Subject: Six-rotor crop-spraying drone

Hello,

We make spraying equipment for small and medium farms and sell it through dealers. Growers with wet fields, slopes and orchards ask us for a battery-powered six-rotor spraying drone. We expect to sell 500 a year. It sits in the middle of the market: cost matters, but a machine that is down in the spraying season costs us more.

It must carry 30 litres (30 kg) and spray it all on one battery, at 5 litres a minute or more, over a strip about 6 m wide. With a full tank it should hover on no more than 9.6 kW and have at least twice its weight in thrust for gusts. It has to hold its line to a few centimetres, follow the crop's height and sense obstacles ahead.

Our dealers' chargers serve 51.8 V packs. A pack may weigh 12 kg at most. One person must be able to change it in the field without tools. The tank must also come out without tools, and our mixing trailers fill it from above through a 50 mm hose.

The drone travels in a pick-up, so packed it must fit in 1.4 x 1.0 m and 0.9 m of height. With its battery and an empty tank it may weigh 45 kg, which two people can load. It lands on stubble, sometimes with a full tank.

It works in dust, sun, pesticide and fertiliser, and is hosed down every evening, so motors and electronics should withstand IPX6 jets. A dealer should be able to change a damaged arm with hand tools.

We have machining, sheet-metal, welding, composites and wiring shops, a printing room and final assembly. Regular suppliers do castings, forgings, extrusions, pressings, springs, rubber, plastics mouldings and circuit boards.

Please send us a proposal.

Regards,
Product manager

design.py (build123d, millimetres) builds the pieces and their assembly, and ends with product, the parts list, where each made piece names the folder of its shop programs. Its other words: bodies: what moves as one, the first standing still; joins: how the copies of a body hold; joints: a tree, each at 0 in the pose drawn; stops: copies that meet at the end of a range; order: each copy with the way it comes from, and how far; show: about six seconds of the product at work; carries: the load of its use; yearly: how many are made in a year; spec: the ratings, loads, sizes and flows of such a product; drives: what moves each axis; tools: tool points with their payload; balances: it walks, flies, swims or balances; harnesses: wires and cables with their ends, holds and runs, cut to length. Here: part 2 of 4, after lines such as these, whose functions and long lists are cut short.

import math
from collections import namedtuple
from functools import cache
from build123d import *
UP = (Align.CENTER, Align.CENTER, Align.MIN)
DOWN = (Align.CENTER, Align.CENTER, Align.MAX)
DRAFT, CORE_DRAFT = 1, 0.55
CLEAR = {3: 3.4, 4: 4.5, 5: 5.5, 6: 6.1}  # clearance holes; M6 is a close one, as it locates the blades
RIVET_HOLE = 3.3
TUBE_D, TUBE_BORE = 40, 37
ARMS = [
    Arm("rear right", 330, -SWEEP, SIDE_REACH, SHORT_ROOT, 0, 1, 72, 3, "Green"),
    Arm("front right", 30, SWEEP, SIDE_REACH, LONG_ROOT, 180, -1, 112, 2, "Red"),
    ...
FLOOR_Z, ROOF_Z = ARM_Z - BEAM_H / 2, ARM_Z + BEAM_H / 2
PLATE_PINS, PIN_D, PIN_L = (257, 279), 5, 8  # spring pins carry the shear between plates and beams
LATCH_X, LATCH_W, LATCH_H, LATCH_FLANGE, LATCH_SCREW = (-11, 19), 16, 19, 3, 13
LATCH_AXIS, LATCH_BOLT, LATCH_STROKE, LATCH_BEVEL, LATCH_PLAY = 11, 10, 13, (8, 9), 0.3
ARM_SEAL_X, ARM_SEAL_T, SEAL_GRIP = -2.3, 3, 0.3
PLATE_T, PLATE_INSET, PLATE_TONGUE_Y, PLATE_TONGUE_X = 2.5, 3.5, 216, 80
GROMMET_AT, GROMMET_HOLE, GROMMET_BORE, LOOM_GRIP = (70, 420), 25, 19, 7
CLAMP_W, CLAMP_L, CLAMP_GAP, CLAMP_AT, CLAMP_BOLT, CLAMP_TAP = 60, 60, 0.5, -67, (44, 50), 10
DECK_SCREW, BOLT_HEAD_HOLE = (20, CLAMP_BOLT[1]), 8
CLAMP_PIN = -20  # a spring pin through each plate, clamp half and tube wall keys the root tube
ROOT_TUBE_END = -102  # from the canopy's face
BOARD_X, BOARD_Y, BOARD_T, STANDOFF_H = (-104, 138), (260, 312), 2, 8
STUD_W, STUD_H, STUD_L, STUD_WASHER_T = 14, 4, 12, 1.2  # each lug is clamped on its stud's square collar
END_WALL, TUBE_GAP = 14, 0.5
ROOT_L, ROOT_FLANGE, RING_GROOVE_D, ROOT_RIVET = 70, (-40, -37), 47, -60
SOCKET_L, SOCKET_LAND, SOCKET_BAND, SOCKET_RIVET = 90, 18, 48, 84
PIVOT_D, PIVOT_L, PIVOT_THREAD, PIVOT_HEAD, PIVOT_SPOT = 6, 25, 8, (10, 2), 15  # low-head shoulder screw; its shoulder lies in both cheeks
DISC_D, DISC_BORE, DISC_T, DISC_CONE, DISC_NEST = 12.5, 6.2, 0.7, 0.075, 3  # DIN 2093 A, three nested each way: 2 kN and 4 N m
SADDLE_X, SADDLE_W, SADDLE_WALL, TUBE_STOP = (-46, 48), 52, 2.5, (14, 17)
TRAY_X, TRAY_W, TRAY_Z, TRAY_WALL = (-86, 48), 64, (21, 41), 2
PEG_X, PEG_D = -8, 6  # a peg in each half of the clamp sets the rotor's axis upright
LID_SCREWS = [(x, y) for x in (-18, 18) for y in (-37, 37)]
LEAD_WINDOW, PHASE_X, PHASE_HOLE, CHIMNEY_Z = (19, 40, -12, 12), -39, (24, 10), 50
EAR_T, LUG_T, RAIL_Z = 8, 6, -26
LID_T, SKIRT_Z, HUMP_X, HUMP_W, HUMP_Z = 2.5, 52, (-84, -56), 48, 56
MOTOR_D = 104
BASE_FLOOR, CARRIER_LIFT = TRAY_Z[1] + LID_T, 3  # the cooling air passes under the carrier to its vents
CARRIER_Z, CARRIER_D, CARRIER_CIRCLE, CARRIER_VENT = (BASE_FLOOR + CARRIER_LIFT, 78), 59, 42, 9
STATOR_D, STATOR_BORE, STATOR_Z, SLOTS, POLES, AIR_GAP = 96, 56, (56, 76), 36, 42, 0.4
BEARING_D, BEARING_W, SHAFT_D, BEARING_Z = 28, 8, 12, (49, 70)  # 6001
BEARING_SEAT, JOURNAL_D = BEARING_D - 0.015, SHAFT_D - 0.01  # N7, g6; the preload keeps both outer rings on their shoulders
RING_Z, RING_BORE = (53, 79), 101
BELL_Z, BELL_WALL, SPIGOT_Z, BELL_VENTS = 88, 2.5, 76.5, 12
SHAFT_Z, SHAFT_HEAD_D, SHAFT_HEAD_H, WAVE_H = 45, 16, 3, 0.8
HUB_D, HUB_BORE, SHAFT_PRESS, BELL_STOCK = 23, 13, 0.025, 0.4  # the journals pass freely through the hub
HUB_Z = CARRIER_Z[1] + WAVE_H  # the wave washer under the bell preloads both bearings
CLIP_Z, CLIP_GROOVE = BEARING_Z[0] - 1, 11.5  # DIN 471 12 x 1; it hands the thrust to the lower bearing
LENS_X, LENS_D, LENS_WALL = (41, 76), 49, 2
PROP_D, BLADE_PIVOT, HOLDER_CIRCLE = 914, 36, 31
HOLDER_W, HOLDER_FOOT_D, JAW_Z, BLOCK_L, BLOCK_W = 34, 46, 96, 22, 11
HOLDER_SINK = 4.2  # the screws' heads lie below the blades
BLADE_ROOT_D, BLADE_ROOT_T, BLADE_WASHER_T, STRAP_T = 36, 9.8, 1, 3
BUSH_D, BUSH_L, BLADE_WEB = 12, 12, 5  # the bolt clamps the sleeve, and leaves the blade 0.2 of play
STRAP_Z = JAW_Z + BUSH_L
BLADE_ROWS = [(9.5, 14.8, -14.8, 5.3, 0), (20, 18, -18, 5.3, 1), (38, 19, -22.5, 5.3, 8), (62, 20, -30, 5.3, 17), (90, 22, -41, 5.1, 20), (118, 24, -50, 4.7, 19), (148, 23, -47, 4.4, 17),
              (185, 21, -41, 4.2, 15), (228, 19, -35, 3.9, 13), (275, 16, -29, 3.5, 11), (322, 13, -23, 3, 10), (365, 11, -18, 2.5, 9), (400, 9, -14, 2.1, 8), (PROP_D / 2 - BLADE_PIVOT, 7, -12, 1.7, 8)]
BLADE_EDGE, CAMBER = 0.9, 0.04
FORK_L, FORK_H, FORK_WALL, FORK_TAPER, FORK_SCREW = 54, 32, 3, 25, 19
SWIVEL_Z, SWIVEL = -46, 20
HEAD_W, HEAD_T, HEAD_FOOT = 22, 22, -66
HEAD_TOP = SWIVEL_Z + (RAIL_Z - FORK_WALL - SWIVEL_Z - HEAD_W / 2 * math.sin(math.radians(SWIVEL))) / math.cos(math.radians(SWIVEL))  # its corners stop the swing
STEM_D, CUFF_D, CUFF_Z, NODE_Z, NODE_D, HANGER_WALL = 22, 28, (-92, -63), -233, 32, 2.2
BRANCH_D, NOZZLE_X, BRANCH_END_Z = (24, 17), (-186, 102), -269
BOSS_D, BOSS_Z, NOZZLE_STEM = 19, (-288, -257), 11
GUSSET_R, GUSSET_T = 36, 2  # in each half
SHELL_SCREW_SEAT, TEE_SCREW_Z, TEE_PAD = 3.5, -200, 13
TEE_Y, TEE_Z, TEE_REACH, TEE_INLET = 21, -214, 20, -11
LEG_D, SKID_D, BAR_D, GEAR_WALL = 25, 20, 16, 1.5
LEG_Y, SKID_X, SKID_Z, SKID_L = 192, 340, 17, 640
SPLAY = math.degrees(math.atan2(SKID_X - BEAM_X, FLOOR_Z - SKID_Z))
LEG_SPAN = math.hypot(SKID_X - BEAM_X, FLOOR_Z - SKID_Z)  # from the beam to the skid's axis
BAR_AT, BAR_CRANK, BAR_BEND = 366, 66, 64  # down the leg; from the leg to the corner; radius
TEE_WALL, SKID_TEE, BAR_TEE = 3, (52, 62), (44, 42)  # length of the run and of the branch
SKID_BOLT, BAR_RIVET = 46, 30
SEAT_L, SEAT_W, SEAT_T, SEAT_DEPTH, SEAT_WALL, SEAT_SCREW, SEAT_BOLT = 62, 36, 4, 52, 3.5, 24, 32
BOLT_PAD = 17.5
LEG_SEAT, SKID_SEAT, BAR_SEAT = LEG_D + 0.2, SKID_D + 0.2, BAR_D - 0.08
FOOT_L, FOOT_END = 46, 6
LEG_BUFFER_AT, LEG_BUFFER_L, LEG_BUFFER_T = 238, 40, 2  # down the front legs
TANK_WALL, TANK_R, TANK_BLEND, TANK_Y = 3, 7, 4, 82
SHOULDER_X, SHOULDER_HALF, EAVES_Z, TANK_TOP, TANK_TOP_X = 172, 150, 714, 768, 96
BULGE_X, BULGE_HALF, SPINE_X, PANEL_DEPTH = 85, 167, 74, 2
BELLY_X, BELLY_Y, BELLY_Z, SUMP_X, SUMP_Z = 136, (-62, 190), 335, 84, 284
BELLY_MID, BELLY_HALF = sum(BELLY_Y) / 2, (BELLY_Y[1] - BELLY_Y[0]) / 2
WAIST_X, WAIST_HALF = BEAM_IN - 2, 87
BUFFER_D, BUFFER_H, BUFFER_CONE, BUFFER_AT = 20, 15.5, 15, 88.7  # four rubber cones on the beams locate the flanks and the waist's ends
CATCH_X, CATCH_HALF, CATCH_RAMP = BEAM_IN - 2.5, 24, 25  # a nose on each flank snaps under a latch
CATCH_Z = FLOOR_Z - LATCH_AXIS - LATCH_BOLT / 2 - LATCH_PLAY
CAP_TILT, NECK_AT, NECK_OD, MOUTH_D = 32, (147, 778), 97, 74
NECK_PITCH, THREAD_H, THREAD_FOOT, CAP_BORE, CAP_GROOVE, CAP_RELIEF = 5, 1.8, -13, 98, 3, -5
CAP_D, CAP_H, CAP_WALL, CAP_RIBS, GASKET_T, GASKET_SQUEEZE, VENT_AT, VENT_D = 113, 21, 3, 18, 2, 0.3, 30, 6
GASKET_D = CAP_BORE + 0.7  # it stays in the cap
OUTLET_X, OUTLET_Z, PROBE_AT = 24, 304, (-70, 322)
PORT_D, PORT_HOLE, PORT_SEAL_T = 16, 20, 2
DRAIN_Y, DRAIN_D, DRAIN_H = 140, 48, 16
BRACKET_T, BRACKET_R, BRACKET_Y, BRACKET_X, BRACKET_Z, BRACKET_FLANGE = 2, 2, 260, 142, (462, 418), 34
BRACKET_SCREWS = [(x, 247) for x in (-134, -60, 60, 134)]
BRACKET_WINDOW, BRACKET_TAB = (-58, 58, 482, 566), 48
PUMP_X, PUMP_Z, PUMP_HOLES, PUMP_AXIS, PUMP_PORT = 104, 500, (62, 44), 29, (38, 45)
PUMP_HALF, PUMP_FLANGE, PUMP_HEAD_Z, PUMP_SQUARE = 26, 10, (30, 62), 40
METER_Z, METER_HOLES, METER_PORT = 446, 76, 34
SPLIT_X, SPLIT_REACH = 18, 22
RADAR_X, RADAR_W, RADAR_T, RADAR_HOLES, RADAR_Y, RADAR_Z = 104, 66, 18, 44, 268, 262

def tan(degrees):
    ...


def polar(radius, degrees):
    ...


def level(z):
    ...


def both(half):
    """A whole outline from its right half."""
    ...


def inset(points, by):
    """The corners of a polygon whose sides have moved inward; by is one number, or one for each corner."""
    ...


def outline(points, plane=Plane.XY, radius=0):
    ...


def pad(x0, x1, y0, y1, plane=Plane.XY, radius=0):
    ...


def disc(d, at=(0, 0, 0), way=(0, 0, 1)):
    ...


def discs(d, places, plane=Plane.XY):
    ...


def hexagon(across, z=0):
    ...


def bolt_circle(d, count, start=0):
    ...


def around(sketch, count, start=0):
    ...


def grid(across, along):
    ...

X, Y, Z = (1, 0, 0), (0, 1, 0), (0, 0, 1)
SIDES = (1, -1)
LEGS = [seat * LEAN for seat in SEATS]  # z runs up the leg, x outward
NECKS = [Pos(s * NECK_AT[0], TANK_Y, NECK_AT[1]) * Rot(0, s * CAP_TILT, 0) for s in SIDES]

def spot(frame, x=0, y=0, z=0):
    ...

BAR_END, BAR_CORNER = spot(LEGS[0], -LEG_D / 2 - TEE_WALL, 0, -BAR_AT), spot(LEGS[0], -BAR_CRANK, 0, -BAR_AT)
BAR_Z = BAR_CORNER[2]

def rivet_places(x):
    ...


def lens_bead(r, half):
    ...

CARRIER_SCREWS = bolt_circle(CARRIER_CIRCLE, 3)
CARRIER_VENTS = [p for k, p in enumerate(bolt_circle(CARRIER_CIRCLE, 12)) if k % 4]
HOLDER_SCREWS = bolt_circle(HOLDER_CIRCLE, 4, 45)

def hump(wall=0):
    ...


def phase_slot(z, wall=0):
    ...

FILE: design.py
def make_motor_base(drilled=True):
    """The tray's lid, with the motor's skirt and a hump over the controller's capacitors."""
    foot, floor, seat = TRAY_Z[1], BASE_FLOOR, CARRIER_Z[0]
    with BuildPart() as base:
        extrude(hump(), HUMP_Z - foot, taper=3)
        fillet(base.edges().group_by(Axis.Z)[-1], 2)
        extrude(pad(*TRAY_X, -TRAY_W / 2, TRAY_W / 2, level(foot), 8), LID_T, taper=DRAFT)
        extrude(disc(MOTOR_D + 0.5, (0, 0, foot)), SKIRT_Z - foot, taper=DRAFT)
        extrude(disc(MOTOR_D - 4, (0, 0, SKIRT_Z)), floor - SKIRT_Z, taper=DRAFT, mode=Mode.SUBTRACT)
        for angle in (0, 30, 90, 150, 210, 270, 330):  # air inlets, which drain the floor
            extrude(Rot(0, 0, angle) * pad(MOTOR_D / 2 - 5, MOTOR_D / 2 + 2, -7, 7, level(SKIRT_Z)), floor - SKIRT_Z, taper=5, mode=Mode.SUBTRACT)
        extrude(discs(9, LID_SCREWS, level(floor)), 6, taper=DRAFT)
        extrude(phase_slot(floor, 2), CHIMNEY_Z - floor, taper=DRAFT)  # chimney of the phase leads
        extrude(disc(CARRIER_CIRCLE - CARRIER_VENT, (0, 0, floor)), CARRIER_LIFT, taper=DRAFT)  # seat of the stator carrier: a ring with three spokes
        extrude(around(pad(BEARING_D / 2 - 2, CARRIER_D / 2, -5, 5, level(floor), 2), len(CARRIER_SCREWS)), CARRIER_LIFT, taper=DRAFT)
        extrude(disc(BEARING_D - 0.1, (0, 0, seat)), 2, taper=DRAFT)  # its pilot
        extrude(disc(BEARING_D - 4, (0, 0, seat + 2)), floor - seat - 2, taper=DRAFT, mode=Mode.SUBTRACT)
        extrude(hump(2), HUMP_Z - foot - 2, taper=3, mode=Mode.SUBTRACT)
        extrude(discs(CLEAR[4], CARRIER_SCREWS, level(foot)), seat - foot, taper=-DRAFT, mode=Mode.SUBTRACT)
        extrude(phase_slot(CHIMNEY_Z), foot - CHIMNEY_Z, taper=DRAFT, mode=Mode.SUBTRACT)
        if drilled:
            extrude(discs(4, LID_SCREWS, level(foot)), 10, mode=Mode.SUBTRACT)
    return base.part


CARRIER_OUTSIDE = [(STATOR_BORE / 2 - 0.52, CARRIER_Z[1]), (STATOR_BORE / 2 - 0.02, CARRIER_Z[1] - 0.5), (STATOR_BORE / 2 - 0.02, STATOR_Z[0]), (CARRIER_D / 2, STATOR_Z[0]), (CARRIER_D / 2, CARRIER_Z[0])]
CARRIER_BORE = 25


def make_stator_carrier():
    seat, (foot, top) = BEARING_SEAT / 2, CARRIER_Z
    bore = [(seat + 0.4, foot), (seat, foot + 0.4), (seat, BEARING_Z[0] + BEARING_W), (CARRIER_BORE / 2, BEARING_Z[0] + BEARING_W), (CARRIER_BORE / 2, BEARING_Z[1]), (seat, BEARING_Z[1]), (seat, top - 0.4), (seat + 0.4, top)]
    with BuildPart() as carrier:
        revolve(outline(CARRIER_OUTSIDE + bore, Plane.XZ), Axis.Z)
        extrude(discs(CARRIER_VENT, CARRIER_VENTS, level(foot)), top - foot, mode=Mode.SUBTRACT)
        extrude(discs(4, CARRIER_SCREWS, level(foot)), 13, mode=Mode.SUBTRACT)
    return carrier.part


def make_bell(machined=True):
    """The rotor's end cap; its ribs fan the cooling air out through the rim."""
    rim, under, spigot = MOTOR_D / 2, BELL_Z - BELL_WALL, RING_BORE / 2 - 0.03
    seat = [(spigot, SPIGOT_Z), (spigot, RING_Z[1])] if machined else [(spigot + 0.4, SPIGOT_Z), (spigot + 0.5, RING_Z[1])]
    profile = [(0, HUB_Z), (HUB_D / 2, HUB_Z), (HUB_D / 2 + 0.3, under), (rim - 7, under), (rim - 3.7, under - 2.5), (rim - 3.5, SPIGOT_Z), *seat,
               (rim, RING_Z[1]), (rim - 0.1, BELL_Z - 4), (rim - 5.5, BELL_Z), (0, BELL_Z)]
    with BuildPart() as bell:
        revolve(outline(profile, Plane.XZ), Axis.Z)
        extrude(around(pad(9, rim - 3, -1, 1, level(under + 0.2)), BELL_VENTS), -4, taper=2)
        extrude(around(pad(rim - 6, rim + 2, -7, 7, level(SPIGOT_Z)), BELL_VENTS, 180 / BELL_VENTS), 5, taper=3, mode=Mode.SUBTRACT)
        extrude(discs(9, HOLDER_SCREWS, level(under)), -6, taper=2)
        if machined:
            extrude(disc(HUB_BORE), BELL_Z, mode=Mode.SUBTRACT)
            extrude(disc(HUB_BORE + 0.8, (0, 0, BELL_Z)), -0.5, taper=45, mode=Mode.SUBTRACT)
            extrude(discs(4, HOLDER_SCREWS), BELL_Z, mode=Mode.SUBTRACT)
        else:
            extrude(disc(2 * (rim - 5.5), (0, 0, BELL_Z)), BELL_STOCK, taper=45)  # the propeller's seat is faced
            extrude(disc(HUB_BORE - 1, (0, 0, CARRIER_Z[1])), BELL_Z + BELL_STOCK - CARRIER_Z[1], taper=DRAFT, mode=Mode.SUBTRACT)
            extrude(discs(3, HOLDER_SCREWS, level(CARRIER_Z[1])), BELL_Z + BELL_STOCK - CARRIER_Z[1], taper=DRAFT, mode=Mode.SUBTRACT)
    return bell.part


SHAFT_SEAT = HUB_BORE + SHAFT_PRESS
SHAFT_OUTSIDE = [(SHAFT_D / 2 - 0.5, SHAFT_Z), (JOURNAL_D / 2, SHAFT_Z + 0.8), (JOURNAL_D / 2, HUB_Z), (SHAFT_SEAT / 2, HUB_Z + 1), (SHAFT_SEAT / 2, BELL_Z),
                 (SHAFT_HEAD_D / 2 - 0.03, BELL_Z), (SHAFT_HEAD_D / 2 - 0.03, BELL_Z + SHAFT_HEAD_H)]


def make_rotor_shaft():
    """Its head takes the thrust from the bell and centres the blade holder."""
    with BuildPart() as shaft:
        revolve(outline([(0, SHAFT_Z), *SHAFT_OUTSIDE, (0, BELL_Z + SHAFT_HEAD_H)], Plane.XZ), Axis.Z)
        revolve(pad(CLIP_GROOVE / 2, SHAFT_D, CLIP_Z, CLIP_Z + 1.1, Plane.XZ), Axis.Z, mode=Mode.SUBTRACT)
    return shaft.part


LENS_ROOM = [(LENS_X[0], 0), (LENS_X[0], TUBE_D / 2 - LENS_WALL), (LENS_X[1] - 8, TUBE_D / 2 - LENS_WALL - 0.5), (LENS_X[1] - LENS_WALL, 12), (LENS_X[1] - LENS_WALL, 0)]


def make_lens():
    face, r = SADDLE_X[1], TUBE_D / 2
    with BuildPart() as lens:
        revolve(outline([(LENS_X[0], 0), (LENS_X[0], r - 0.05), *lens_bead(r - 0.05, 1.2), (face, r + 0.03), (face, LENS_D / 2),
                         (face + 2.5, LENS_D / 2 - 0.1), (face + 2.5, r + 1.2), (LENS_X[1] - 7, r + 0.4), (LENS_X[1], 13), (LENS_X[1], 0)]), Axis.X)
        fillet(lens.edges().filter_by(GeomType.CIRCLE).sort_by(Axis.X)[-2:], 4)
        for y, z in bolt_circle(TUBE_D + 3, 8):  # guard ribs
            extrude(disc(5, (face + 2.5, y, z), X), 16, taper=2)
        revolve(outline(LENS_ROOM), Axis.X, mode=Mode.SUBTRACT)
    return lens.part


# Propeller


def holder_plan():
    with BuildSketch() as plan:
        SlotCenterToCenter(2 * BLADE_PIVOT, HOLDER_W)
        Circle(HOLDER_FOOT_D / 2)
        fillet([v for v in plan.vertices() if abs(v.X) < HOLDER_FOOT_D / 2], 8)
    return plan.sketch


def holder_block():
    return pad(-BLOCK_L / 2, BLOCK_L / 2, -BLOCK_W / 2, BLOCK_W / 2, radius=3)


def make_blade_holder():
    with BuildPart() as holder:
        extrude(level(BELL_Z) * holder_plan(), JAW_Z - BELL_Z)
        extrude(level(JAW_Z) * holder_block(), STRAP_Z - JAW_Z)
        extrude(disc(SHAFT_HEAD_D, (0, 0, BELL_Z)), SHAFT_HEAD_H + 0.5, mode=Mode.SUBTRACT)
        extrude(discs(CLEAR[4], HOLDER_SCREWS), JAW_Z, mode=Mode.SUBTRACT)
        extrude(discs(BOLT_HEAD_HOLE, HOLDER_SCREWS, level(JAW_Z)), -HOLDER_SINK, mode=Mode.SUBTRACT)
        extrude(discs(6, both([(BLADE_PIVOT, 0)])), JAW_Z, mode=Mode.SUBTRACT)
    return holder.part


def make_blade_strap():
    """The holder's screws pass through it, so that a propeller goes on and off whole, as it was balanced with its matched pair of blades."""
    with BuildPart() as strap:
        extrude(holder_plan(), STRAP_T)
        extrude(discs(CLEAR[6], both([(BLADE_PIVOT, 0)])), STRAP_T, mode=Mode.SUBTRACT)
        extrude(discs(BOLT_HEAD_HOLE, HOLDER_SCREWS), STRAP_T, mode=Mode.SUBTRACT)
    return strap.part


def blade_line(row, side):
    """Points from the leading to the trailing edge of a section: its back (1), its face (-1) or its mean line (0)."""
    x, lead, trail, thick, pitch = row
    points, foil = [], min(pitch / 8, 1)  # the neck is a full ellipse, and turns into the aerofoil as it twists
    for t in (0, 0.04, 0.12, 0.3, 0.5, 0.75, 1):
        y = lead + (trail - lead) * t
        fullness = foil * 2.6 * math.sqrt(t) * (1 - t) + (1 - foil) * 2 * math.sqrt(t * (1 - t))
        arch = 4 * CAMBER * foil * (lead - trail) * t * (1 - t)
        points.append(Vector(x, y, y * tan(pitch) + arch + side * (BLADE_EDGE + (thick - BLADE_EDGE) * fullness) / 2))
    return points


def blade_curve(points):
    return Edge.make_spline(points, parameters=[0, 0.08, 0.17, 0.34, 0.53, 0.76, 1])


def blade_section(row):
    back, face = blade_line(row, 1), blade_line(row, -1)
    return Face(Wire([blade_curve(back), Edge.make_line(back[-1], face[-1]), blade_curve(face), Edge.make_line(face[0], back[0])]))


def blade_root():
    """A hub and a rim that the washers bear on, cored out between them."""
    r, h, bore = BLADE_ROOT_D / 2, BLADE_ROOT_T / 2, BUSH_D / 2 + 0.1
    half = [(-bore, h), (-bore - 2.6, h), (-bore - 2.8, BLADE_WEB / 2), (3 - r, BLADE_WEB / 2), (2.8 - r, h), (0.3 - r, h)]
    with BuildPart() as root:
        revolve(outline([*half, (-r, 0), *((x, -z) for x, z in reversed(half))], Plane.XZ), Axis.Z)
    return root.part


@cache
def make_blade_ccw():
    with BuildPart() as blade:
        loft([blade_section(row) for row in BLADE_ROWS])
        add(blade_root())
    return blade.part


def make_blade_cw():
    with BuildPart() as blade:
        add(make_blade_ccw())
        mirror(about=Plane.XZ, mode=Mode.REPLACE)
    return blade.part


# Hanger


def make_hanger_fork():
    half, low = HEAD_T / 2, FORK_L / 2 - FORK_H * tan(FORK_TAPER)
    with BuildPart() as fork:
        extrude(outline(both([(FORK_L / 2, RAIL_Z), (low, RAIL_Z - FORK_H)]), Plane.XZ), half + FORK_WALL, both=True)
        extrude(pad(-FORK_L, FORK_L, -half, half, level(RAIL_Z - FORK_WALL)), -FORK_H, mode=Mode.SUBTRACT)
        extrude(discs(CLEAR[4], both([(FORK_SCREW, 0)]), level(RAIL_Z)), -FORK_WALL, mode=Mode.SUBTRACT)
        extrude(disc(4.2, (0, 0, SWIVEL_Z), Y), HEAD_T, both=True, mode=Mode.SUBTRACT)
    return fork.part


SHELL_SCREWS = [(0, NODE_Z), *((x - math.copysign(22, x), NODE_Z + (BRANCH_END_Z - NODE_Z) * (1 - 22 / abs(x))) for x in NOZZLE_X)]


@cache
def hanger_body(wall=0):
    """The inverted Y, or with a wall the room in it."""
    stem, cuff = STEM_D / 2 - wall, CUFF_D / 2 - wall
    with BuildPart() as body:
        revolve(outline([(0, NODE_Z), (stem, NODE_Z), (stem, CUFF_Z[0] - 4), (cuff, CUFF_Z[0]), (cuff, CUFF_Z[1] - 2 - wall), (0, CUFF_Z[1] - wall)], Plane.XZ), Axis.Z)
        for s in SIDES:
            extrude(pad(wall - HEAD_W / 2, HEAD_W / 2 - wall, HEAD_FOOT + wall, HEAD_TOP - wall, Plane.XZ), s * (HEAD_T / 2 - wall), taper=DRAFT)
        with Locations((0, 0, NODE_Z)):
            Sphere(NODE_D / 2 - wall)
        for x in NOZZLE_X:
            run = Vector(x, 0, BRANCH_END_Z - NODE_Z)
            length = run.length - (BOSS_D / 2 if wall else 0)
            with Locations(Plane((0, 0, NODE_Z), x_dir=run.cross(Vector(Y)), z_dir=run)):
                Cone(BRANCH_D[0] / 2 - wall, BRANCH_D[1] / 2 - wall, length, align=UP)
            boss = [(x, BOSS_Z[0] + wall), (x + BOSS_D / 2 - wall, BOSS_Z[0] + wall + 0.8), (x + BOSS_D / 2 - wall, BOSS_Z[1] - wall - 0.8), (x, BOSS_Z[1] - wall)]
            revolve(outline(boss, Plane.XZ), Axis((x, 0, 0), Z))
    return body.part


def nozzle_seats():
    return [Pos(x, 0) * hexagon(NOZZLE_STEM, BOSS_Z[0] - 1).face() for x in NOZZLE_X]


def hanger_gussets():
    """A web that blends the stem into both branches."""
    reach, half = GUSSET_R + STEM_D, STEM_D / 2 - 1
    left, right = ([(math.copysign(u, x), NODE_Z + half - (NODE_Z - BRANCH_END_Z) * u / abs(x) - u / reach) for u in (reach, half)] for x in NOZZLE_X)
    with BuildSketch(Plane.XZ) as web:
        Polygon(*right, *both([(half, NODE_Z + reach)]), *left[::-1], (0, NODE_Z), align=None)
        fillet([web.vertices().sort_by_distance((*corner, 0))[0] for corner in (left[1], right[1])], GUSSET_R)
    return web.sketch


def hanger_half(s):
    """A half shell on the side s of y = 0, with its posts. The halves close round the nozzles' hexagon stems."""
    with BuildPart() as room:
        add(hanger_body(HANGER_WALL))
        extrude(discs(9, [*SHELL_SCREWS, (0, SWIVEL_Z), (0, TEE_SCREW_Z)], Plane.XZ.offset(s * 0.5)), -s * NODE_D / 2, taper=-DRAFT, mode=Mode.SUBTRACT)
    with BuildPart() as half:
        add(hanger_body())
        extrude(hanger_gussets(), GUSSET_T, dir=(0, s, 0))
        extrude(disc(9, (0, s * 9, TEE_SCREW_Z), (0, s, 0)), TEE_PAD - 9, taper=3)
        add(room.part, mode=Mode.SUBTRACT)
        extrude(nozzle_seats(), BOSS_Z[1] - BOSS_Z[0] + 2, mode=Mode.SUBTRACT)
        split(bisect_by=Plane.XZ, keep=Keep.BOTTOM if s > 0 else Keep.TOP)
        extrude(disc(4.2, (0, 0, SWIVEL_Z), Y), s * HEAD_T, mode=Mode.SUBTRACT)
        extrude(disc(2.4, (0, 0, TEE_SCREW_Z), Y), s * TEE_PAD, mode=Mode.SUBTRACT)
    return half.part


def make_hanger_shell():
    with BuildPart() as shell:
        add(hanger_half(-1))
        extrude(discs(2.4, SHELL_SCREWS[1:], Plane.XZ), 7, mode=Mode.SUBTRACT)
        extrude(discs(2.4, SHELL_SCREWS[:1], Plane.XZ), NODE_D / 2 - 3, mode=Mode.SUBTRACT)
    return shell.part


def make_hanger_cover():
    with BuildPart() as cover:
        add(hanger_half(1))
        extrude(discs(3.2, SHELL_SCREWS, Plane.XZ), -SHELL_SCREW_SEAT, mode=Mode.SUBTRACT)
        extrude(discs(6, SHELL_SCREWS, Plane.XZ.offset(-SHELL_SCREW_SEAT)), -NODE_D / 2, taper=-DRAFT, mode=Mode.SUBTRACT)
    return cover.part


# Landing gear


BEAM_FACE = Plane(Rot(0, SPLAY, 0))  # the beam's underside, in a leg's frame


def make_leg_seat(drilled=True):
    """The leg passes through it and bears on the beam."""
    r, flange = LEG_D / 2 + SEAT_WALL, SEAT_T / math.cos(math.radians(SPLAY))
    with BuildPart() as seat:
        revolve(outline([(0, 10), (r + 0.5, 10), (r - 0.5, -SEAT_DEPTH), (0, -SEAT_DEPTH)], Plane.XZ), Axis.Z)
        loft([pad(-1.8, 1.8, 3 - SEAT_SCREW, SEAT_SCREW - 3, level(10)), pad(-1.2, 1.2, -r, r, level(8 - SEAT_DEPTH))])
        reach = BOLT_PAD + (SEAT_BOLT + 10) * tan(0.6) - 0.03
        extrude(pad(-reach, reach, -5, 5, level(10)), -SEAT_BOLT - 17, taper=0.6)
        split(bisect_by=BEAM_FACE, keep=Keep.BOTTOM)
        loft([Pos(0, 0, z) * pad(by - SEAT_W / 2, SEAT_W / 2 - by, by - SEAT_L / 2, SEAT_L / 2 - by, BEAM_FACE, 12 - by) for z, by in ((0, 0), (-flange, 0.2))])
        extrude(disc(LEG_D - 0.2, (0, 0, 10)), -SEAT_DEPTH - 10, taper=CORE_DRAFT, mode=Mode.SUBTRACT)
        if drilled:
            extrude(disc(LEG_D + 0.03, (0, 0, 10)), -SEAT_DEPTH - 10, mode=Mode.SUBTRACT)
            extrude(disc(4.2, (0, 0, -SEAT_BOLT), X), 2 * r, both=True, mode=Mode.SUBTRACT)
            extrude(discs(CLEAR[4], [(0, SEAT_SCREW), (0, -SEAT_SCREW)], BEAM_FACE), -SEAT_T, mode=Mode.SUBTRACT)
    return seat.part


LEG_L = LEG_SPAN - SKID_D / 2 - TEE_WALL


def make_leg():
    with BuildPart() as leg:
        extrude(disc(LEG_D, (0, 0, 10)), -LEG_L - 10)
        extrude(disc(LEG_D - 2 * GEAR_WALL, (0, 0, 10)), -LEG_L - 10, mode=Mode.SUBTRACT)
        split(bisect_by=Plane(Rot(0, SPLAY, 0)), keep=Keep.BOTTOM)
        extrude(discs(4.2, [(0, -SEAT_BOLT), (0, SKID_BOLT - LEG_SPAN)], Plane.YZ), LEG_D, both=True, mode=Mode.SUBTRACT)
        extrude(disc(RIVET_HOLE, (0, 0, -BAR_AT), Y), LEG_D, mode=Mode.SUBTRACT)
    return leg.part


def make_skid():
    with BuildPart() as skid:
        extrude(disc(SKID_D, way=X), SKID_L / 2, both=True)
        extrude(disc(SKID_D - 2 * GEAR_WALL, way=X), SKID_L / 2, both=True, mode=Mode.SUBTRACT)
        extrude(discs(RIVET_HOLE, both([(LEG_Y, 0)])), SKID_D, mode=Mode.SUBTRACT)
    return skid.part


BAR_RIVETS = [(s * spot(LEGS[0], -BAR_RIVET, 0, -BAR_AT)[0], 0, spot(LEGS[0], -BAR_RIVET, 0, -BAR_AT)[2] - BAR_Z) for s in SIDES]


def make_crossbar():
    with BuildPart() as bar:
        with BuildLine(Plane.XZ) as path:
            FilletPolyline(*both([(BAR_END[0], BAR_END[2] - BAR_Z), (BAR_CORNER[0], 0)]), radius=BAR_BEND)
        with BuildSketch(Plane(path.line @ 0, z_dir=path.line % 0)):
            Circle(BAR_D / 2)
            Circle(BAR_D / 2 - GEAR_WALL, mode=Mode.SUBTRACT)
        sweep(path=path.line)
        extrude(discs(CLEAR[4], [(RADAR_X + s * RADAR_HOLES / 2, 0) for s in SIDES]), BAR_D, both=True, mode=Mode.SUBTRACT)
        for s, place in zip(SIDES, BAR_RIVETS):
            extrude(disc(RIVET_HOLE, place, Y), s * BAR_D, mode=Mode.SUBTRACT)
    return bar.part


def tee(run_d, branch_d, run, branch):
    """The run lies along x and the blind branch along y."""
    r, b = run_d / 2 + TEE_WALL, branch_d / 2 + TEE_WALL
    with BuildPart() as body:
        revolve(outline(both([(run / 2, 0), (run / 2 - 1, r)])), Axis.X)
        revolve(outline([(0, 0), (min(b - 0.5, r - 1), 0), (min(b - 0.2, r - 0.2), 3.5), (b, 7), (b, branch - 1), (0, branch)]), Axis.Y)
    return body.part


def leg_socket():
    """The room in a skid tee's branch; the leg stands on the run's crest."""
    crest = SKID_D / 2 + TEE_WALL
    with BuildPart() as room:
        extrude(disc(LEG_D + 0.1, (0, 6.5, 0), Y), SKID_TEE[1] + 40, taper=-CORE_DRAFT)
        extrude(disc(2 * crest, way=X), LEG_D, both=True, mode=Mode.SUBTRACT)
    return room.part


def make_skid_tee(drilled=True):
    with BuildPart() as body:
        add(tee(SKID_D, LEG_D, *SKID_TEE))
        for s in SIDES:
            extrude(disc(12, (0, SKID_BOLT, 0)), s * BOLT_PAD, taper=2)
        extrude(disc(SKID_SEAT, way=X), SKID_TEE[0], both=True, mode=Mode.SUBTRACT)
        add(leg_socket(), mode=Mode.SUBTRACT)
        if drilled:
            extrude(disc(4.2, (0, SKID_BOLT, 0)), BOLT_PAD, both=True, mode=Mode.SUBTRACT)
            extrude(disc(RIVET_HOLE), SKID_D, mode=Mode.SUBTRACT)
    return body.part


def make_crossbar_tee(drilled=True):
    with BuildPart() as body:
        add(tee(LEG_D, BAR_D, *BAR_TEE))
        extrude(disc(LEG_SEAT, way=X), BAR_TEE[0], both=True, mode=Mode.SUBTRACT)
        extrude(disc(BAR_SEAT, (0, LEG_D / 2 + TEE_WALL - 0.5, 0), Y), BAR_TEE[1], mode=Mode.SUBTRACT)
        if drilled:
            extrude(discs(RIVET_HOLE, [(0, 0), (0, BAR_RIVET)]), LEG_D, mode=Mode.SUBTRACT)
    return body.part


def make_skid_cap():
    with BuildPart() as cap:
        revolve(outline([(0, FOOT_END), (SKID_Z - 3, FOOT_END), (SKID_Z, FOOT_END - 3), (SKID_Z - 0.3, -10), (SKID_D / 2 + 2, FOOT_END - FOOT_L), (0, FOOT_END - FOOT_L)], Plane.XZ), Axis.Z)
        extrude(disc(SKID_D - 0.4), -FOOT_L, mode=Mode.SUBTRACT)  # it stretches over the tube
    return cap.part


# Tank


def tank_block(plan, front, side, middle):
    """A faceted block with round edges, from the right halves of its plan, front and side outlines."""
    with BuildPart() as block:
        extrude(outline(inset(both(plan), TANK_R)), 2 * TANK_TOP)
        extrude(outline(inset(both(front), TANK_R), Plane.XZ), TANK_TOP, both=True, mode=Mode.INTERSECT)
        extrude(outline(inset(both(side), TANK_R), Plane.YZ), TANK_TOP, both=True, mode=Mode.INTERSECT)
        offset(amount=TANK_R, kind=Kind.ARC)
    return Pos(0, middle, 0) * block.part


def corners(x, y, dx, dy):
    return [(x - dx, y), (x, y - dy), (x, dy - y), (x - dx, -y)]


TANK_PANELS = [(s * 30, s * (BELLY_HALF + 15), *z) for s in SIDES for z in ((384, 458), (520, 580))]  # they run out at the corners, for a two-part mould

@cache
def tank_form():
    """Shoulder, end bulges, raised top panel and spine, belly, waist, catches, necks."""
    with BuildPart() as tank:
        add(tank_block(corners(SHOULDER_X, SHOULDER_HALF, 45, 21), [(SHOULDER_X, ROOF_Z), (SHOULDER_X, EAVES_Z), (TANK_TOP_X, TANK_TOP)],
                       [(SHOULDER_HALF + 1, ROOF_Z - 1), (SHOULDER_HALF + 1, TANK_TOP - 18), (SHOULDER_HALF - 22, TANK_TOP + 1)], TANK_Y))
        add(tank_block(corners(BULGE_X + 26, BULGE_HALF, 26, 28), [(BULGE_X + 30, ROOF_Z + 10), (BULGE_X + 30, TANK_TOP - 24), (BULGE_X, TANK_TOP - 3)],
                       [(BULGE_HALF + 1, ROOF_Z), (BULGE_HALF + 1, TANK_TOP - 22), (BULGE_HALF - 22, TANK_TOP - 1)], TANK_Y))
        fillet(tank.edges(Select.NEW), TANK_BLEND)
        extrude(pad(-84, 84, TANK_Y - 108, TANK_Y + 108, level(TANK_TOP - 1), 14), 4, taper=45)
        extrude(pad(-SPINE_X, SPINE_X, TANK_Y - 26, TANK_Y + 26, level(TANK_TOP - 1), 14), 8, taper=45)
        add(tank_block(corners(BELLY_X, BELLY_HALF, 16, 14), [(SUMP_X, SUMP_Z), (BELLY_X + 1, BELLY_Z), (BELLY_X + 1, ROOF_Z + 30)],
                       [(BELLY_HALF + 1, SUMP_Z - 1), (BELLY_HALF + 1, ROOF_Z + 40)], BELLY_MID))
        fillet(tank.edges(Select.NEW), TANK_BLEND)
        add(tank_block(corners(WAIST_X, WAIST_HALF, 30, 30 * tan(BUFFER_CONE)), [(WAIST_X - 44, FLOOR_Z - 12), (WAIST_X + 1, FLOOR_Z + 2), (WAIST_X + 1, ROOF_Z + 30)],
                       [(WAIST_HALF + 1, FLOOR_Z - 13), (WAIST_HALF + 1, ROOF_Z + 40)], BELLY_MID))
        add(tank_block([(CATCH_X + 1, CATCH_HALF), (CATCH_X + 1, -CATCH_HALF)], [(CATCH_X - 60 * tan(CATCH_RAMP), CATCH_Z - 72), (CATCH_X, CATCH_Z - 12), (CATCH_X, CATCH_Z)],
                       [(CATCH_HALF + 1, BELLY_Z), (CATCH_HALF + 1, ROOF_Z)], BELLY_MID))
        for neck in NECKS:
            with BuildPart() as spout:
                extrude(neck * disc(NECK_OD), -62)
                fillet(spout.edges().filter_by(GeomType.CIRCLE), 5)
    return tank.part


def thread_turns(section, start, turns):
    """Turns of the neck's helix, whose lower flank begins at the height start."""
    path = Edge.make_helix(NECK_PITCH, NECK_PITCH, NECK_OD / 2)
    turn = Solid.sweep(outline(section, Plane.XZ).face(), path, is_frenet=True)
    return [Pos(0, 0, start + NECK_PITCH * k) * Rot(0, 0, 90) * turn for k in range(turns)]


def tank_body(wall=0):
    """The outside, or with a wall the inside; sunk panels stiffen the flanks."""
    flanks = [Plane((s * (BELLY_X + 0.5 - wall), BELLY_MID, 0), x_dir=(0, s, 0), z_dir=(s, 0, 0)) for s in SIDES]
    with BuildPart() as tank:
        add(tank_form())
        if wall:
            offset(amount=-wall, kind=Kind.ARC)
        else:
            r = NECK_OD / 2
            for turn in thread_turns([(r - 0.5, 0), (r + THREAD_H, 0.5), (r + THREAD_H, 2.2), (r - 0.5, 2.7)], THREAD_FOOT - NECK_PITCH, 2):
                add([neck * turn for neck in NECKS])
        extrude([pad(*panel, flank, 9).face() for flank in flanks for panel in TANK_PANELS], -0.5 - PANEL_DEPTH, taper=60, mode=Mode.SUBTRACT)
    return tank.part


TANK_PORTS = [(OUTLET_X, OUTLET_Z), (-OUTLET_X, OUTLET_Z), PROBE_AT]


def make_tank():
    with BuildPart() as tank:
        add(tank_body())
        add(tank_body(TANK_WALL), mode=Mode.SUBTRACT)
        for neck in NECKS:
            extrude(neck * disc(MOUTH_D), 2 * TANK_WALL, both=True, mode=Mode.SUBTRACT)
        extrude(discs(PORT_HOLE, TANK_PORTS, Plane.XZ.offset(-BELLY_Y[1])), 2 * TANK_WALL, both=True, mode=Mode.SUBTRACT)
        extrude(disc(PORT_HOLE, (0, DRAIN_Y, SUMP_Z)), 2 * TANK_WALL, mode=Mode.SUBTRACT)
    return tank.part


CAP_SEAT = GASKET_T - GASKET_SQUEEZE
CAP_FOOT = CAP_SEAT + CAP_WALL - CAP_H


def make_tank_cap(threaded=True):
    bore = CAP_BORE / 2
    skirt, root = bore + 4.6, bore + THREAD_H
    with BuildPart() as cap:
        revolve(outline([(0, CAP_FOOT), (skirt, CAP_FOOT), (skirt - CAP_H * tan(DRAFT), CAP_FOOT + CAP_H), (0, CAP_FOOT + CAP_H)], Plane.XZ), Axis.Z)
        fillet(cap.edges().group_by(Axis.Z)[-1], 2)
        extrude(around(pad(skirt - 2, CAP_D / 2, -2, 2, level(CAP_FOOT)), CAP_RIBS), CAP_H - 2.5, taper=DRAFT)
        extrude(disc(CAP_BORE, (0, 0, CAP_SEAT)), -CAP_H, taper=-CORE_DRAFT, mode=Mode.SUBTRACT)
        extrude(disc(2 * root + 0.4, (0, 0, CAP_FOOT)), 2.2, taper=45, mode=Mode.SUBTRACT)  # lead-in
        extrude(disc(46, (0, 0, CAP_SEAT + CAP_WALL)), -0.6, taper=30, mode=Mode.SUBTRACT)
        extrude(disc(VENT_D, (0, VENT_AT, 0)), CAP_H, mode=Mode.SUBTRACT)
        if threaded:
            with BuildPart(mode=Mode.SUBTRACT):
                add(thread_turns([(bore - 1, 0), (root, 0), (root, CAP_GROOVE), (bore - 1, CAP_GROOVE)], THREAD_FOOT - 2 * NECK_PITCH, 4))
                split(bisect_by=level(CAP_RELIEF + 1), keep=Keep.BOTTOM)
            extrude(disc(2 * root + 0.1, (0, 0, CAP_RELIEF)), -CAP_RELIEF, mode=Mode.SUBTRACT)
    return cap.part


def make_cap_gasket():
    with BuildPart() as gasket:
        extrude(disc(GASKET_D), GASKET_T)
        extrude(disc(MOUTH_D), GASKET_T, mode=Mode.SUBTRACT)
    return gasket.part


# Brackets


def angle_section(along, up):
    """A bent angle in the YZ plane with its outer corner at the origin; the legs' lengths have signs."""
    ty, tz = math.copysign(BRACKET_T, along), math.copysign(BRACKET_T, up)
    with BuildSketch(Plane.YZ) as section:
        Polygon((0, 0), (along, 0), (along, tz), (ty, tz), (ty, up), (0, up), align=None)
        fillet(section.vertices().sort_by_distance((ty, tz, 0))[0], BRACKET_R)
        fillet(section.vertices().sort_by_distance((0, 0, 0))[0], BRACKET_R + BRACKET_T)
    return section.sketch


BRACKET_TOP = FLOOR_Z - PLATE_T
PUMP_SCREWS = [(s * PUMP_X + x, PUMP_Z + z) for s in SIDES for x, z in grid(*PUMP_HOLES)] + both([(METER_HOLES / 2, METER_Z)])


def pump_bracket_face(top):
    with BuildSketch() as face:
        add(outline(both([(BRACKET_X, top), (BRACKET_X, BRACKET_Z[0]), (BRACKET_TAB + 12, BRACKET_Z[0]), (BRACKET_TAB, BRACKET_Z[1])]), radius=5))
        add(pad(*BRACKET_WINDOW, radius=10), mode=Mode.SUBTRACT)
        with Locations(*PUMP_SCREWS):
            Circle(CLEAR[4] / 2, mode=Mode.SUBTRACT)
    return face.sketch


def make_pump_bracket():
    with BuildPart() as bracket:
        extrude(angle_section(-BRACKET_FLANGE, BRACKET_Z[1] - BRACKET_TOP), BRACKET_X, both=True)
        extrude(Pos(0, 0, -BRACKET_TOP) * (Plane.XZ * pump_bracket_face(BRACKET_TOP + 10)), BRACKET_FLANGE, mode=Mode.INTERSECT)
        fillet(bracket.edges().filter_by(Axis.Z).group_by(Axis.Y)[0], 5)
        extrude(discs(CLEAR[4], [(x, y - BRACKET_Y) for x, y in BRACKET_SCREWS]), -BRACKET_T, mode=Mode.SUBTRACT)
    return bracket.part


RADAR_FOOT = BAR_Z - BAR_D / 2 - BRACKET_T
RADAR_LEGS = (LEG_Y - RADAR_W / 2 - RADAR_Y, RADAR_Z + RADAR_W / 2 - RADAR_FOOT)


def make_radar_bracket():
    with BuildPart() as bracket:
        extrude(angle_section(*RADAR_LEGS), RADAR_W / 2, both=True)
        fillet(bracket.edges().filter_by(Axis.Z).group_by(Axis.Y)[0] + bracket.edges().filter_by(Axis.Y).group_by(Axis.Z)[-1], 5)
        extrude(discs(CLEAR[4], both([(RADAR_HOLES / 2, LEG_Y - RADAR_Y)])), BRACKET_T, mode=Mode.SUBTRACT)
        extrude(discs(CLEAR[4], both([(RADAR_HOLES / 2, RADAR_Z - RADAR_FOOT)]), Plane.XZ), BRACKET_T, mode=Mode.SUBTRACT)
    return bracket.part


# Standard parts and bought units


@cache
def make_cap_screw(d, length):
    head, key = {3: (5.5, 2.5), 4: (7, 3), 5: (8.5, 4), 6: (10, 5)}[d]
    with BuildPart() as screw:
        Cylinder(head / 2, d, align=UP)
        chamfer(screw.edges().group_by(Axis.Z)[-1], d / 10)
        Cylinder(d / 2, length, align=DOWN)
        extrude(hexagon(key, d), -0.55 * d, mode=Mode.SUBTRACT)
    return screw.part


@cache
def make_button_screw(d, length):
    with BuildPart() as screw:
        revolve(outline([(0, -length), (d / 2, -length), (d / 2, 0), (0.95 * d, 0), (0.95 * d, 0.1 * d), (0.75 * d, 0.35 * d), (0.4 * d, 0.55 * d), (0, 0.55 * d)], Plane.XZ), Axis.Z)
        extrude(hexagon((d + 1) / 2, 0.55 * d), -0.35 * d, mode=Mode.SUBTRACT)
    return screw.part


@cache
def make_lock_nut(d):
    across, body, height = {4: (7, 3.2, 5), 5: (8, 4.7, 6.2)}[d]
    with BuildPart() as nut:
        extrude(hexagon(across), body)
        extrude(disc(across - 0.5), height)
        extrude(disc(d), height, mode=Mode.SUBTRACT)
    return nut.part


def make_tapping_screw():
    with BuildPart() as screw:
        revolve(outline([(0, -9.5), (0.3, -9.5), (1.45, -7.2), (1.45, 0), (2.75, 0), (2.75, 1.4), (1.8, 2.4), (0, 2.4)], Plane.XZ), Axis.Z)
    return screw.part


def make_pivot_screw():
    shoulder, head, top = (PIVOT_D - 0.03) / 2, PIVOT_HEAD[0] / 2, PIVOT_L + PIVOT_HEAD[1]
    with BuildPart() as screw:
        revolve(outline([(0, -PIVOT_THREAD), (2, -PIVOT_THREAD), (2.5, 0.5 - PIVOT_THREAD), (2.5, -1.6), (1.93, -1.6), (1.93, 0), (shoulder, 0), (shoulder, PIVOT_L),
                         (head, PIVOT_L), (head, top - 0.5), (head - 0.5, top), (0, top)], Plane.XZ), Axis.Z)
        extrude(hexagon(3, top), -2, mode=Mode.SUBTRACT)
    return screw.part


def make_disc_spring():
    """Six discs that come as one stack, as fitted; each cone is 0.3 high when free. They are drawn in one"""
    nest = DISC_NEST * DISC_T
    half = [(DISC_BORE / 2, DISC_CONE), (DISC_BORE / 2, nest + DISC_CONE), (DISC_D / 2, nest)]
    with BuildPart() as spring:
        revolve(outline([(DISC_D / 2 - DISC_T, 0), *half, *((r, -z) for r, z in reversed(half))], Plane.XZ), Axis.Z)
    return spring.part


@cache
def make_spring_pin():
    with BuildPart() as pin:
        Cylinder(PIN_D / 2, PIN_L, align=DOWN)
        chamfer(pin.edges().filter_by(GeomType.CIRCLE), 0.5)
        Cylinder(PIN_D / 2 - 1, PIN_L, align=DOWN, mode=Mode.SUBTRACT)
        extrude(pad(-0.3, 0.3, -PIN_D, 0), -PIN_L, mode=Mode.SUBTRACT)
    return pin.part


def make_rivet(grip, d=3.2, head=6.7, rim=0.45, crown=1.3, bulb=4.6, bore=2):
    """A closed-end blind rivet, as set."""
    with BuildPart() as rivet:
        revolve(outline([(head / 2, rim), (head / 2, 0), (d / 2, 0), (d / 2, -grip), (bulb / 2, -grip - 0.1), (bulb / 2, -grip - d / 2), (d / 2, -grip - d), (0, -grip - d),
                         (0, 0), (bore / 2, 0), (bore / 2, crown), (head / 3, crown - 0.25)], Plane.XZ), Axis.Z)
    return rivet.part


@cache
def make_ring(bore, d, height):
    """A washer, bush or bearing ring."""
    with BuildPart() as ring:
        extrude(disc(d), height)
        extrude(disc(bore), height, mode=Mode.SUBTRACT)
    return ring.part


def make_o_ring(bore, cord):
    with BuildPart() as ring:
        with BuildSketch(Plane.XZ), Locations(((bore + cord) / 2, 0)):
            RegularPolygon(cord / 2, 8, major_radius=False, rotation=22.5)
        revolve(axis=Axis.Z)
    return ring.part


def make_circlip(lug=3.3, width=1.8, hole=1.7, ear=3.4, gap=3.3):
    inner, across = CLIP_GROOVE / 2, (gap + ear) / 2
    with BuildPart() as ring:
        with BuildSketch() as flat:
            with Locations((0, 0.2 * width)):
                Circle(inner + 0.8 * width)
            with Locations(*both([(across, -0.6 * inner)])):
                Rectangle(ear, inner + lug, align=(Align.CENTER, Align.MAX))
            Circle(inner + lug, mode=Mode.INTERSECT)
            Circle(inner, mode=Mode.SUBTRACT)
            Rectangle(gap, inner + 2 * lug, align=(Align.CENTER, Align.MAX), mode=Mode.SUBTRACT)
            fillet(flat.vertices(), 0.15 * width)
            with Locations(*both([(across, -math.sqrt((inner + lug - hole) ** 2 - across ** 2))])):
                Circle(hole / 2, mode=Mode.SUBTRACT)
        extrude(amount=1)
    return ring.part


def make_wave_washer():
    wave = (WAVE_H - 0.2) / 2
    rims = [Edge.make_spline([(*polar(r, a), wave + wave * math.cos(math.radians(3 * a))) for a in range(0, 360, 10)], periodic=True) for r in (6.1, 9)]
    with BuildPart() as washer:
        extrude(Face.make_surface_from_curves(*rims), amount=0.2, dir=Z)
    return washer.part


def make_grommet(bore):
    """Open, or with a skin that is closed or pierced to grip a loom."""
    r = GROMMET_HOLE / 2
    with BuildPart() as grommet:
        revolve(outline([(0, 2), (r + 2, 2), (r + 3, 1), (r + 3, 0), (r, 0), (r, -PLATE_T), (r + 1.5, -PLATE_T), (r + 1.5, -PLATE_T - 0.5), (r, -PLATE_T - 2), (0, -PLATE_T - 2)], Plane.XZ), Axis.Z)
        extrude(disc(GROMMET_BORE, (0, 0, 0.5)), -PLATE_T - 4, mode=Mode.SUBTRACT)
        if bore:
            extrude(disc(bore), 2, mode=Mode.SUBTRACT)
    return grommet.part


def make_terminal_screw():
    """Its shank is pressed into the board, and its collar soldered on the pad."""
    with BuildPart() as stud:
        extrude(pad(-STUD_W / 2, STUD_W / 2, -STUD_W / 2, STUD_W / 2, radius=1), STUD_H)
        extrude(disc(5), STUD_H + STUD_L)
        extrude(disc(5.25), -BOARD_T - 1)
    return stud.part


def make_latch_body():
    front, back = LATCH_X
    half = LATCH_BOLT / 2 + 0.1
    with BuildPart() as body:
        extrude(pad(front, -front, -LATCH_SCREW - 5, LATCH_SCREW + 5, radius=4), LATCH_FLANGE)
        extrude(pad(-LATCH_W / 2, LATCH_W / 2, 0, LATCH_H, Plane.YZ.offset(front), 2), back - front)
        extrude(pad(-half, half, LATCH_AXIS - half, LATCH_AXIS + half, Plane.YZ.offset(front)), back - front - 3, mode=Mode.SUBTRACT)
        extrude(disc(6.2, (0, 0, LATCH_AXIS), X), back, mode=Mode.SUBTRACT)
        extrude(discs(CLEAR[4], [(0, s * LATCH_SCREW) for s in SIDES]), LATCH_FLANGE, mode=Mode.SUBTRACT)
    return body.part


def make_latch_bolt():
    """It goes into the body with its bevel either way up."""
    tip, heel, half = LATCH_X[0] - LATCH_STROKE, LATCH_X[1] - 3 - LATCH_STROKE, LATCH_BOLT / 2
    knob = [(LATCH_X[1] + x, r) for x, r in ((0, 3), (0, 5), (5, 5), (8, 8), (11, 8), (12, 7), (12, 0))]
    with BuildPart() as bolt:
        extrude(outline([(tip, -half), (heel, -half), (heel, half), (tip + LATCH_BEVEL[0], half), (tip, half - LATCH_BEVEL[1])], Plane.XZ), half, both=True)
        revolve(outline([(heel, 0), (heel, 3), *knob]), Axis.X)
    return bolt.part


def make_leg_buffer():
    with BuildPart() as buffer:
        revolve(Rot(0, 0, -60) * pad(LEG_D / 2, LEG_D / 2 + LEG_BUFFER_T, -LEG_BUFFER_L / 2, LEG_BUFFER_L / 2, Plane.XZ), Axis.Z, 120)
    return buffer.part


def make_tank_buffer():
    with BuildPart() as buffer:
        extrude(disc(BUFFER_D), BUFFER_H, taper=BUFFER_CONE)
        fillet(buffer.edges().group_by(Axis.Z)[-1], 2)
        extrude(disc(4), 6.5, mode=Mode.SUBTRACT)
    return buffer.part


def make_standoff():
    with BuildPart() as standoff:
        extrude(hexagon(5.5), STANDOFF_H)
        extrude(disc(3), STANDOFF_H, mode=Mode.SUBTRACT)
    return standoff.part


CLIP_T, CLIP_EYE = 2.4, (12, 0, 5.2)  # nylon P-clip, 8 mm


def make_hose_clip():
    with BuildPart() as clip:
        extrude(pad(-5, CLIP_EYE[0], -5, 5, radius=2), CLIP_T)
        extrude(disc(10.3, CLIP_EYE, Y), 5, both=True)
        extrude(disc(8, CLIP_EYE, Y), 5, both=True, mode=Mode.SUBTRACT)
        extrude(disc(4.4), CLIP_T, mode=Mode.SUBTRACT)
    return clip.part


BAND_AT, BAND_W, BAND_T = 190, 12, 1.5  # from the canopy's face
BAND_EYE = (0, 0, -TUBE_D / 2 - BAND_T - 4)


def make_hose_band():
    """It is stretched round a rear side arm, with the hose in its eye."""
    with BuildPart() as band:
        for d, at, mode in ((TUBE_D + 2 * BAND_T, (0, 0, 0), Mode.ADD), (8 + 2 * BAND_T, BAND_EYE, Mode.ADD), (TUBE_D - 2 * SEAL_GRIP, (0, 0, 0), Mode.SUBTRACT), (8, BAND_EYE, Mode.SUBTRACT)):
            extrude(disc(d, at, X), BAND_W / 2, both=True, mode=mode)
    return band.part


TIE_MOUNT_H = 4.6


def make_tie_mount():
    """The bundle lies along x, on the bridge."""
    with BuildPart() as mount:
        extrude(pad(-6.5, 6.5, -6.5, 6.5, radius=1), 1.4)
        extrude(pad(-4.5, 4.5, -2, 2), TIE_MOUNT_H)
        extrude(pad(-3, 3, -2, 2, level(1.4)), 1.8, mode=Mode.SUBTRACT)
    return mount.part


def make_carbon_tube(start, end, rivet, key_x, key_d, rolls):
    """The rivets' holes and the cross holes that key it in its clamp are drilled in one jig."""
    with BuildPart() as tube:
        revolve(pad(start, end, TUBE_BORE / 2, TUBE_D / 2), Axis.X)
        for place in rivet_places(rivet):
            extrude(place * disc(RIVET_HOLE), -6, mode=Mode.SUBTRACT)
        for roll in rolls:
            extrude(Rot(roll, 0, 0) * disc(key_d, (key_x, 0, 0)), TUBE_D, both=True, mode=Mode.SUBTRACT)
    return tube.part


@cache
def make_arm_tube(arm):
    length = arm.reach - arm.root
    return make_carbon_tube(END_WALL + TUBE_GAP, length + TUBE_STOP[0], SOCKET_RIVET, length + PEG_X, CLEAR[PEG_D], [arm.roll])


@cache
def make_root_tube(root):
    return make_carbon_tube(ROOT_TUBE_END - root, -END_WALL - TUBE_GAP, ROOT_RIVET, CLAMP_AT + CLAMP_PIN - root, PIN_D, sorted({arm.roll % 180 for arm in ARMS if arm.root == root}))


def make_stator():
    with BuildPart() as stator:
        with BuildSketch(level(STATOR_Z[0])):
            Circle(STATOR_BORE / 2 + 5)
            with PolarLocations(STATOR_D / 2 - 9, SLOTS):
                Rectangle(16, 3)
            with PolarLocations(STATOR_D / 2 - 0.85, SLOTS):
                Rectangle(1.5, 6)
            Circle(STATOR_BORE / 2, mode=Mode.SUBTRACT)
        extrude(amount=STATOR_Z[1] - STATOR_Z[0])
    return stator.part


def make_winding():
    with BuildPart() as winding:
        revolve(pad(STATOR_BORE / 2 + 6, STATOR_D / 2 - 2.5, STATOR_Z[0] - 4, STATOR_Z[1] + 4, Plane.XZ), Axis.Z)
        chamfer(winding.edges().filter_by(GeomType.CIRCLE), 2)
        with BuildSketch(level(STATOR_Z[0])):
            with PolarLocations(STATOR_D / 2 - 9, SLOTS):
                Rectangle(16, 3)
        extrude(amount=STATOR_Z[1] - STATOR_Z[0], mode=Mode.SUBTRACT)
    return winding.part


def make_magnet_ring():
    with BuildPart() as ring:
        revolve(pad(RING_BORE / 2, MOTOR_D / 2, *RING_Z, Plane.XZ), Axis.Z)
        with BuildSketch(level(STATOR_Z[0])):
            with PolarLocations(STATOR_D / 2 + AIR_GAP + 1.25, POLES):
                Rectangle(2.5, 6)
        extrude(amount=STATOR_Z[1] - STATOR_Z[0])
    return ring.part


ESC_Z, ESC_TOP, ESC_WELL, ESC_FLOOR, ESC_RIM = TRAY_Z[0] + TRAY_WALL, TRAY_Z[1] - 3.5, (-52, 38, -24, 24), 4, 5
WELL_GASKET_T, PHASE_SEAL_Z, PHASE_SQUEEZE = 5, CHIMNEY_Z - 4, 0.65


def make_speed_controller():
    with BuildPart() as unit:
        extrude(pad(TRAY_X[0] + 3, TRAY_X[1] - 3, 3 - TRAY_W / 2, TRAY_W / 2 - 3, level(ESC_Z), 6), ESC_TOP - ESC_Z)
        extrude(disc(18, (sum(HUMP_X) / 2, 0, TRAY_Z[1] + 2), Y), 18, both=True)  # capacitors
        extrude(pad(*ESC_WELL, level(ESC_Z + ESC_FLOOR), 5), 20, mode=Mode.SUBTRACT)  # the motor's leads lie here
    return unit.part


def make_well_gasket():
    """The lid squeezes it by three tenths, round the well where the motor is plugged in"""
    x0, x1, y0, y1 = ESC_WELL
    with BuildPart() as gasket:
        extrude(pad(x0 - ESC_RIM, x1 + ESC_RIM, y0 - ESC_RIM, y1 + ESC_RIM, radius=5 + ESC_RIM), WELL_GASKET_T)
        extrude(pad(*ESC_WELL, radius=5), WELL_GASKET_T, mode=Mode.SUBTRACT)
    return gasket.part


def make_phase_seal():
    """A plug moulded onto the motor's three leads"""
    with BuildPart() as seal:
        extrude(phase_slot(PHASE_SEAL_Z, PHASE_SQUEEZE), CHIMNEY_Z - PHASE_SEAL_Z)
        chamfer(seal.edges().group_by(Axis.Z)[0], 1.2)
        extrude(phase_slot(CHIMNEY_Z, 2), STATOR_Z[0] - 4 - CHIMNEY_Z)
    return seal.part


LAMP_X = 49


def make_lamp():
    with BuildPart() as lamp:
        extrude(disc(TUBE_D - 2 * LENS_WALL - 0.45, (LAMP_X, 0, 0), X), 2)
        extrude(discs(5, bolt_circle(18, 3), Plane.YZ.offset(LAMP_X + 2)), 3)
    return lamp.part


NOZZLE_TOP, NOZZLE_FOOT = BOSS_Z[1] + 8, -350


def make_nozzle():
    """Push-in inlet, stem, and body with the drip valve toward +x."""
    stem, low = NOZZLE_STEM / 2 - 1, BOSS_Z[0]
    with BuildPart() as nozzle:
        revolve(outline([(0, NOZZLE_TOP), (5.5, NOZZLE_TOP), (7, NOZZLE_TOP - 3), (7, BOSS_Z[1]), (stem, BOSS_Z[1]), (stem, low), (6.5, low), (6.5, low - 18), (10, low - 20), (10, low - 48),
                         (13, low - 50), (13, NOZZLE_FOOT), (8, NOZZLE_FOOT), (8, NOZZLE_FOOT - 8), (0, NOZZLE_FOOT - 8)], Plane.XZ), Axis.Z)
        extrude(hexagon(NOZZLE_STEM, low), BOSS_Z[1] - low)
        extrude(hexagon(15, low - 6), -7)
        revolve(outline([(0, low - 34), (0, low - 26), (16, low - 26), (17, low - 20), (33, low - 20), (36, low - 27), (43, low - 28), (43, low - 34)], Plane.XZ), Axis((0, 0, low - 34), X))
        extrude(discs(4, [(y, low - 34 + z) for y, z in bolt_circle(27, 8)], Plane.YZ.offset(19)), 13)
        extrude(disc(4, (0, 0, NOZZLE_TOP)), NOZZLE_FOOT - 8 - NOZZLE_TOP, mode=Mode.SUBTRACT)
    return nozzle.part


def make_nozzle_cap():
    with BuildPart() as cap:
        revolve(outline([(8, 0), (13, 0), (13, -11), (9, -16), (5, -16), (4, -23), (0.6, -23), (2, -8), (8, -8)], Plane.XZ), Axis.Z)
        for s in SIDES:
            extrude(pad(-2, 2, s * 15 - 4, s * 15 + 4, radius=1.5), -11)
    return cap.part


def make_hanger_tee():
    """Inlet upward, outlets along x; the lug's back is at -y."""
    with BuildPart() as body:
        extrude(disc(12, way=X), TEE_REACH, both=True)
        extrude(disc(14, (TEE_INLET, 0, -4)), TEE_REACH + 8)
        extrude(pad(-8, 5, 0, TEE_SCREW_Z - TEE_Z + 5, Plane.XZ.offset(TEE_Y - TEE_PAD), 2), -3)
        extrude(disc(3.2, (0, 0, TEE_SCREW_Z - TEE_Z), Y), -10, mode=Mode.SUBTRACT)
        extrude(disc(4, way=X), TEE_REACH, both=True, mode=Mode.SUBTRACT)
        extrude(disc(5, (TEE_INLET, 0, 0)), TEE_REACH + 4, mode=Mode.SUBTRACT)
    return body.part


PLUG_IN = {8: 7, 12: 9}  # M8 and M12 sockets, IEC 61076-2
PUMP_SOCKET, METER_SOCKET = (0, PUMP_AXIS + 24 + PLUG_IN[12], -42), (0, PUMP_AXIS + 12 + PLUG_IN[8], 0)
RADAR_SOCKET = (0, -RADAR_W / 2 - PLUG_IN[8], 8)
HEAD_SCREWS = grid(PUMP_SQUARE, PUMP_SQUARE)


def plug_socket(size, mouth, out):
    with BuildPart() as socket:
        extrude(disc(size + 4, mouth, out), -PLUG_IN[size] - 3)
        extrude(disc(size, mouth, out), -PLUG_IN[size], mode=Mode.SUBTRACT)
        extrude(disc(size - 4, mouth, out), -PLUG_IN[size])  # the contacts' insert
    return socket.part


def make_pump():
    """The motor and its flange, with the foot on y = 0."""
    flange = Pos(0, PUMP_AXIS, PUMP_HEAD_Z[0])
    with BuildPart() as pump:
        extrude(pad(-38, 38, -30, 30, Plane.XZ, 5), -7)
        extrude(disc(48, (0, PUMP_AXIS, -52)), 72)
        extrude(discs(3, [(x, PUMP_AXIS + y) for x, y in bolt_circle(48, 16) if y > -15], level(-32)), 44)  # cooling ribs
        extrude(flange * pad(-PUMP_HALF, PUMP_HALF, -PUMP_HALF, PUMP_HALF, radius=8), -PUMP_FLANGE)
        add(plug_socket(12, PUMP_SOCKET, Y))
        extrude(discs(4, grid(*PUMP_HOLES), Plane.XZ), -7, mode=Mode.SUBTRACT)
        extrude(flange * discs(3, HEAD_SCREWS), -PUMP_FLANGE, mode=Mode.SUBTRACT)
    return pump.part


def make_pump_head():
    """Its valves let the liquid through from the inlet at -x to the outlet at +x. Its four screws stand in a square, so that it fits the motor either way round."""
    port, (foot, top) = (0, 0, PUMP_PORT[1]), PUMP_HEAD_Z
    with BuildPart() as head:
        extrude(pad(-PUMP_HALF, PUMP_HALF, -PUMP_HALF, PUMP_HALF, level(foot), 8), top - foot)
        extrude(pad(-18, 18, -18, 18, level(top), 8), 9, taper=20)
        extrude(discs(7, [(x, PUMP_PORT[1] + z) for x, z in grid(28, 20)], Plane.XZ), PUMP_HALF + 1.5, both=True)  # screws of the valve covers
        extrude(disc(17, port, X), PUMP_PORT[0], both=True)
        extrude(disc(8, port, X), PUMP_PORT[0], both=True, mode=Mode.SUBTRACT)
        extrude(discs(CLEAR[3], HEAD_SCREWS), top, mode=Mode.SUBTRACT)
    return head.part


def make_pump_tee():
    """Its stem, toward -x, plugs into the pump's outlet."""
    with BuildPart() as body:
        extrude(disc(15, way=Y), SPLIT_REACH, both=True)
        extrude(disc(13, way=X), -SPLIT_X)
        extrude(disc(8, way=X), -SPLIT_X - 12)
        extrude(disc(5.5, way=Y), SPLIT_REACH, both=True, mode=Mode.SUBTRACT)
        extrude(disc(5, way=X), -SPLIT_X - 12, mode=Mode.SUBTRACT)
    return body.part


def make_flow_meter():
    channels = both([(OUTLET_X, PUMP_AXIS)])
    with BuildPart() as meter:
        extrude(pad(-44, 44, -12, 12, Plane.XZ, 5), -7)
        extrude(pad(-34, 34, -22, 22, Plane.XZ, 5), -PUMP_AXIS - 12)
        extrude(discs(16, channels), METER_PORT, both=True)
        add(plug_socket(8, METER_SOCKET, Y))
        extrude(discs(7, channels), METER_PORT, both=True, mode=Mode.SUBTRACT)
        extrude(discs(4, both([(METER_HOLES / 2, 0)]), Plane.XZ), -7, mode=Mode.SUBTRACT)
    return meter.part


PORT_L = 22


def make_port_seal():
    """A top-hat grommet; the fitting's shank squeezes its wall by a sixth."""
    bore, shank = PORT_D / 2 - 0.2, PORT_HOLE / 2 + 0.2
    with BuildPart() as seal:
        revolve(outline([(bore, PORT_SEAL_T), (12.5, PORT_SEAL_T), (12.5, 0), (shank, 0), (shank, -5), (shank - 0.8, -6), (bore, -6)], Plane.XZ), Axis.Z)
    return seal.part
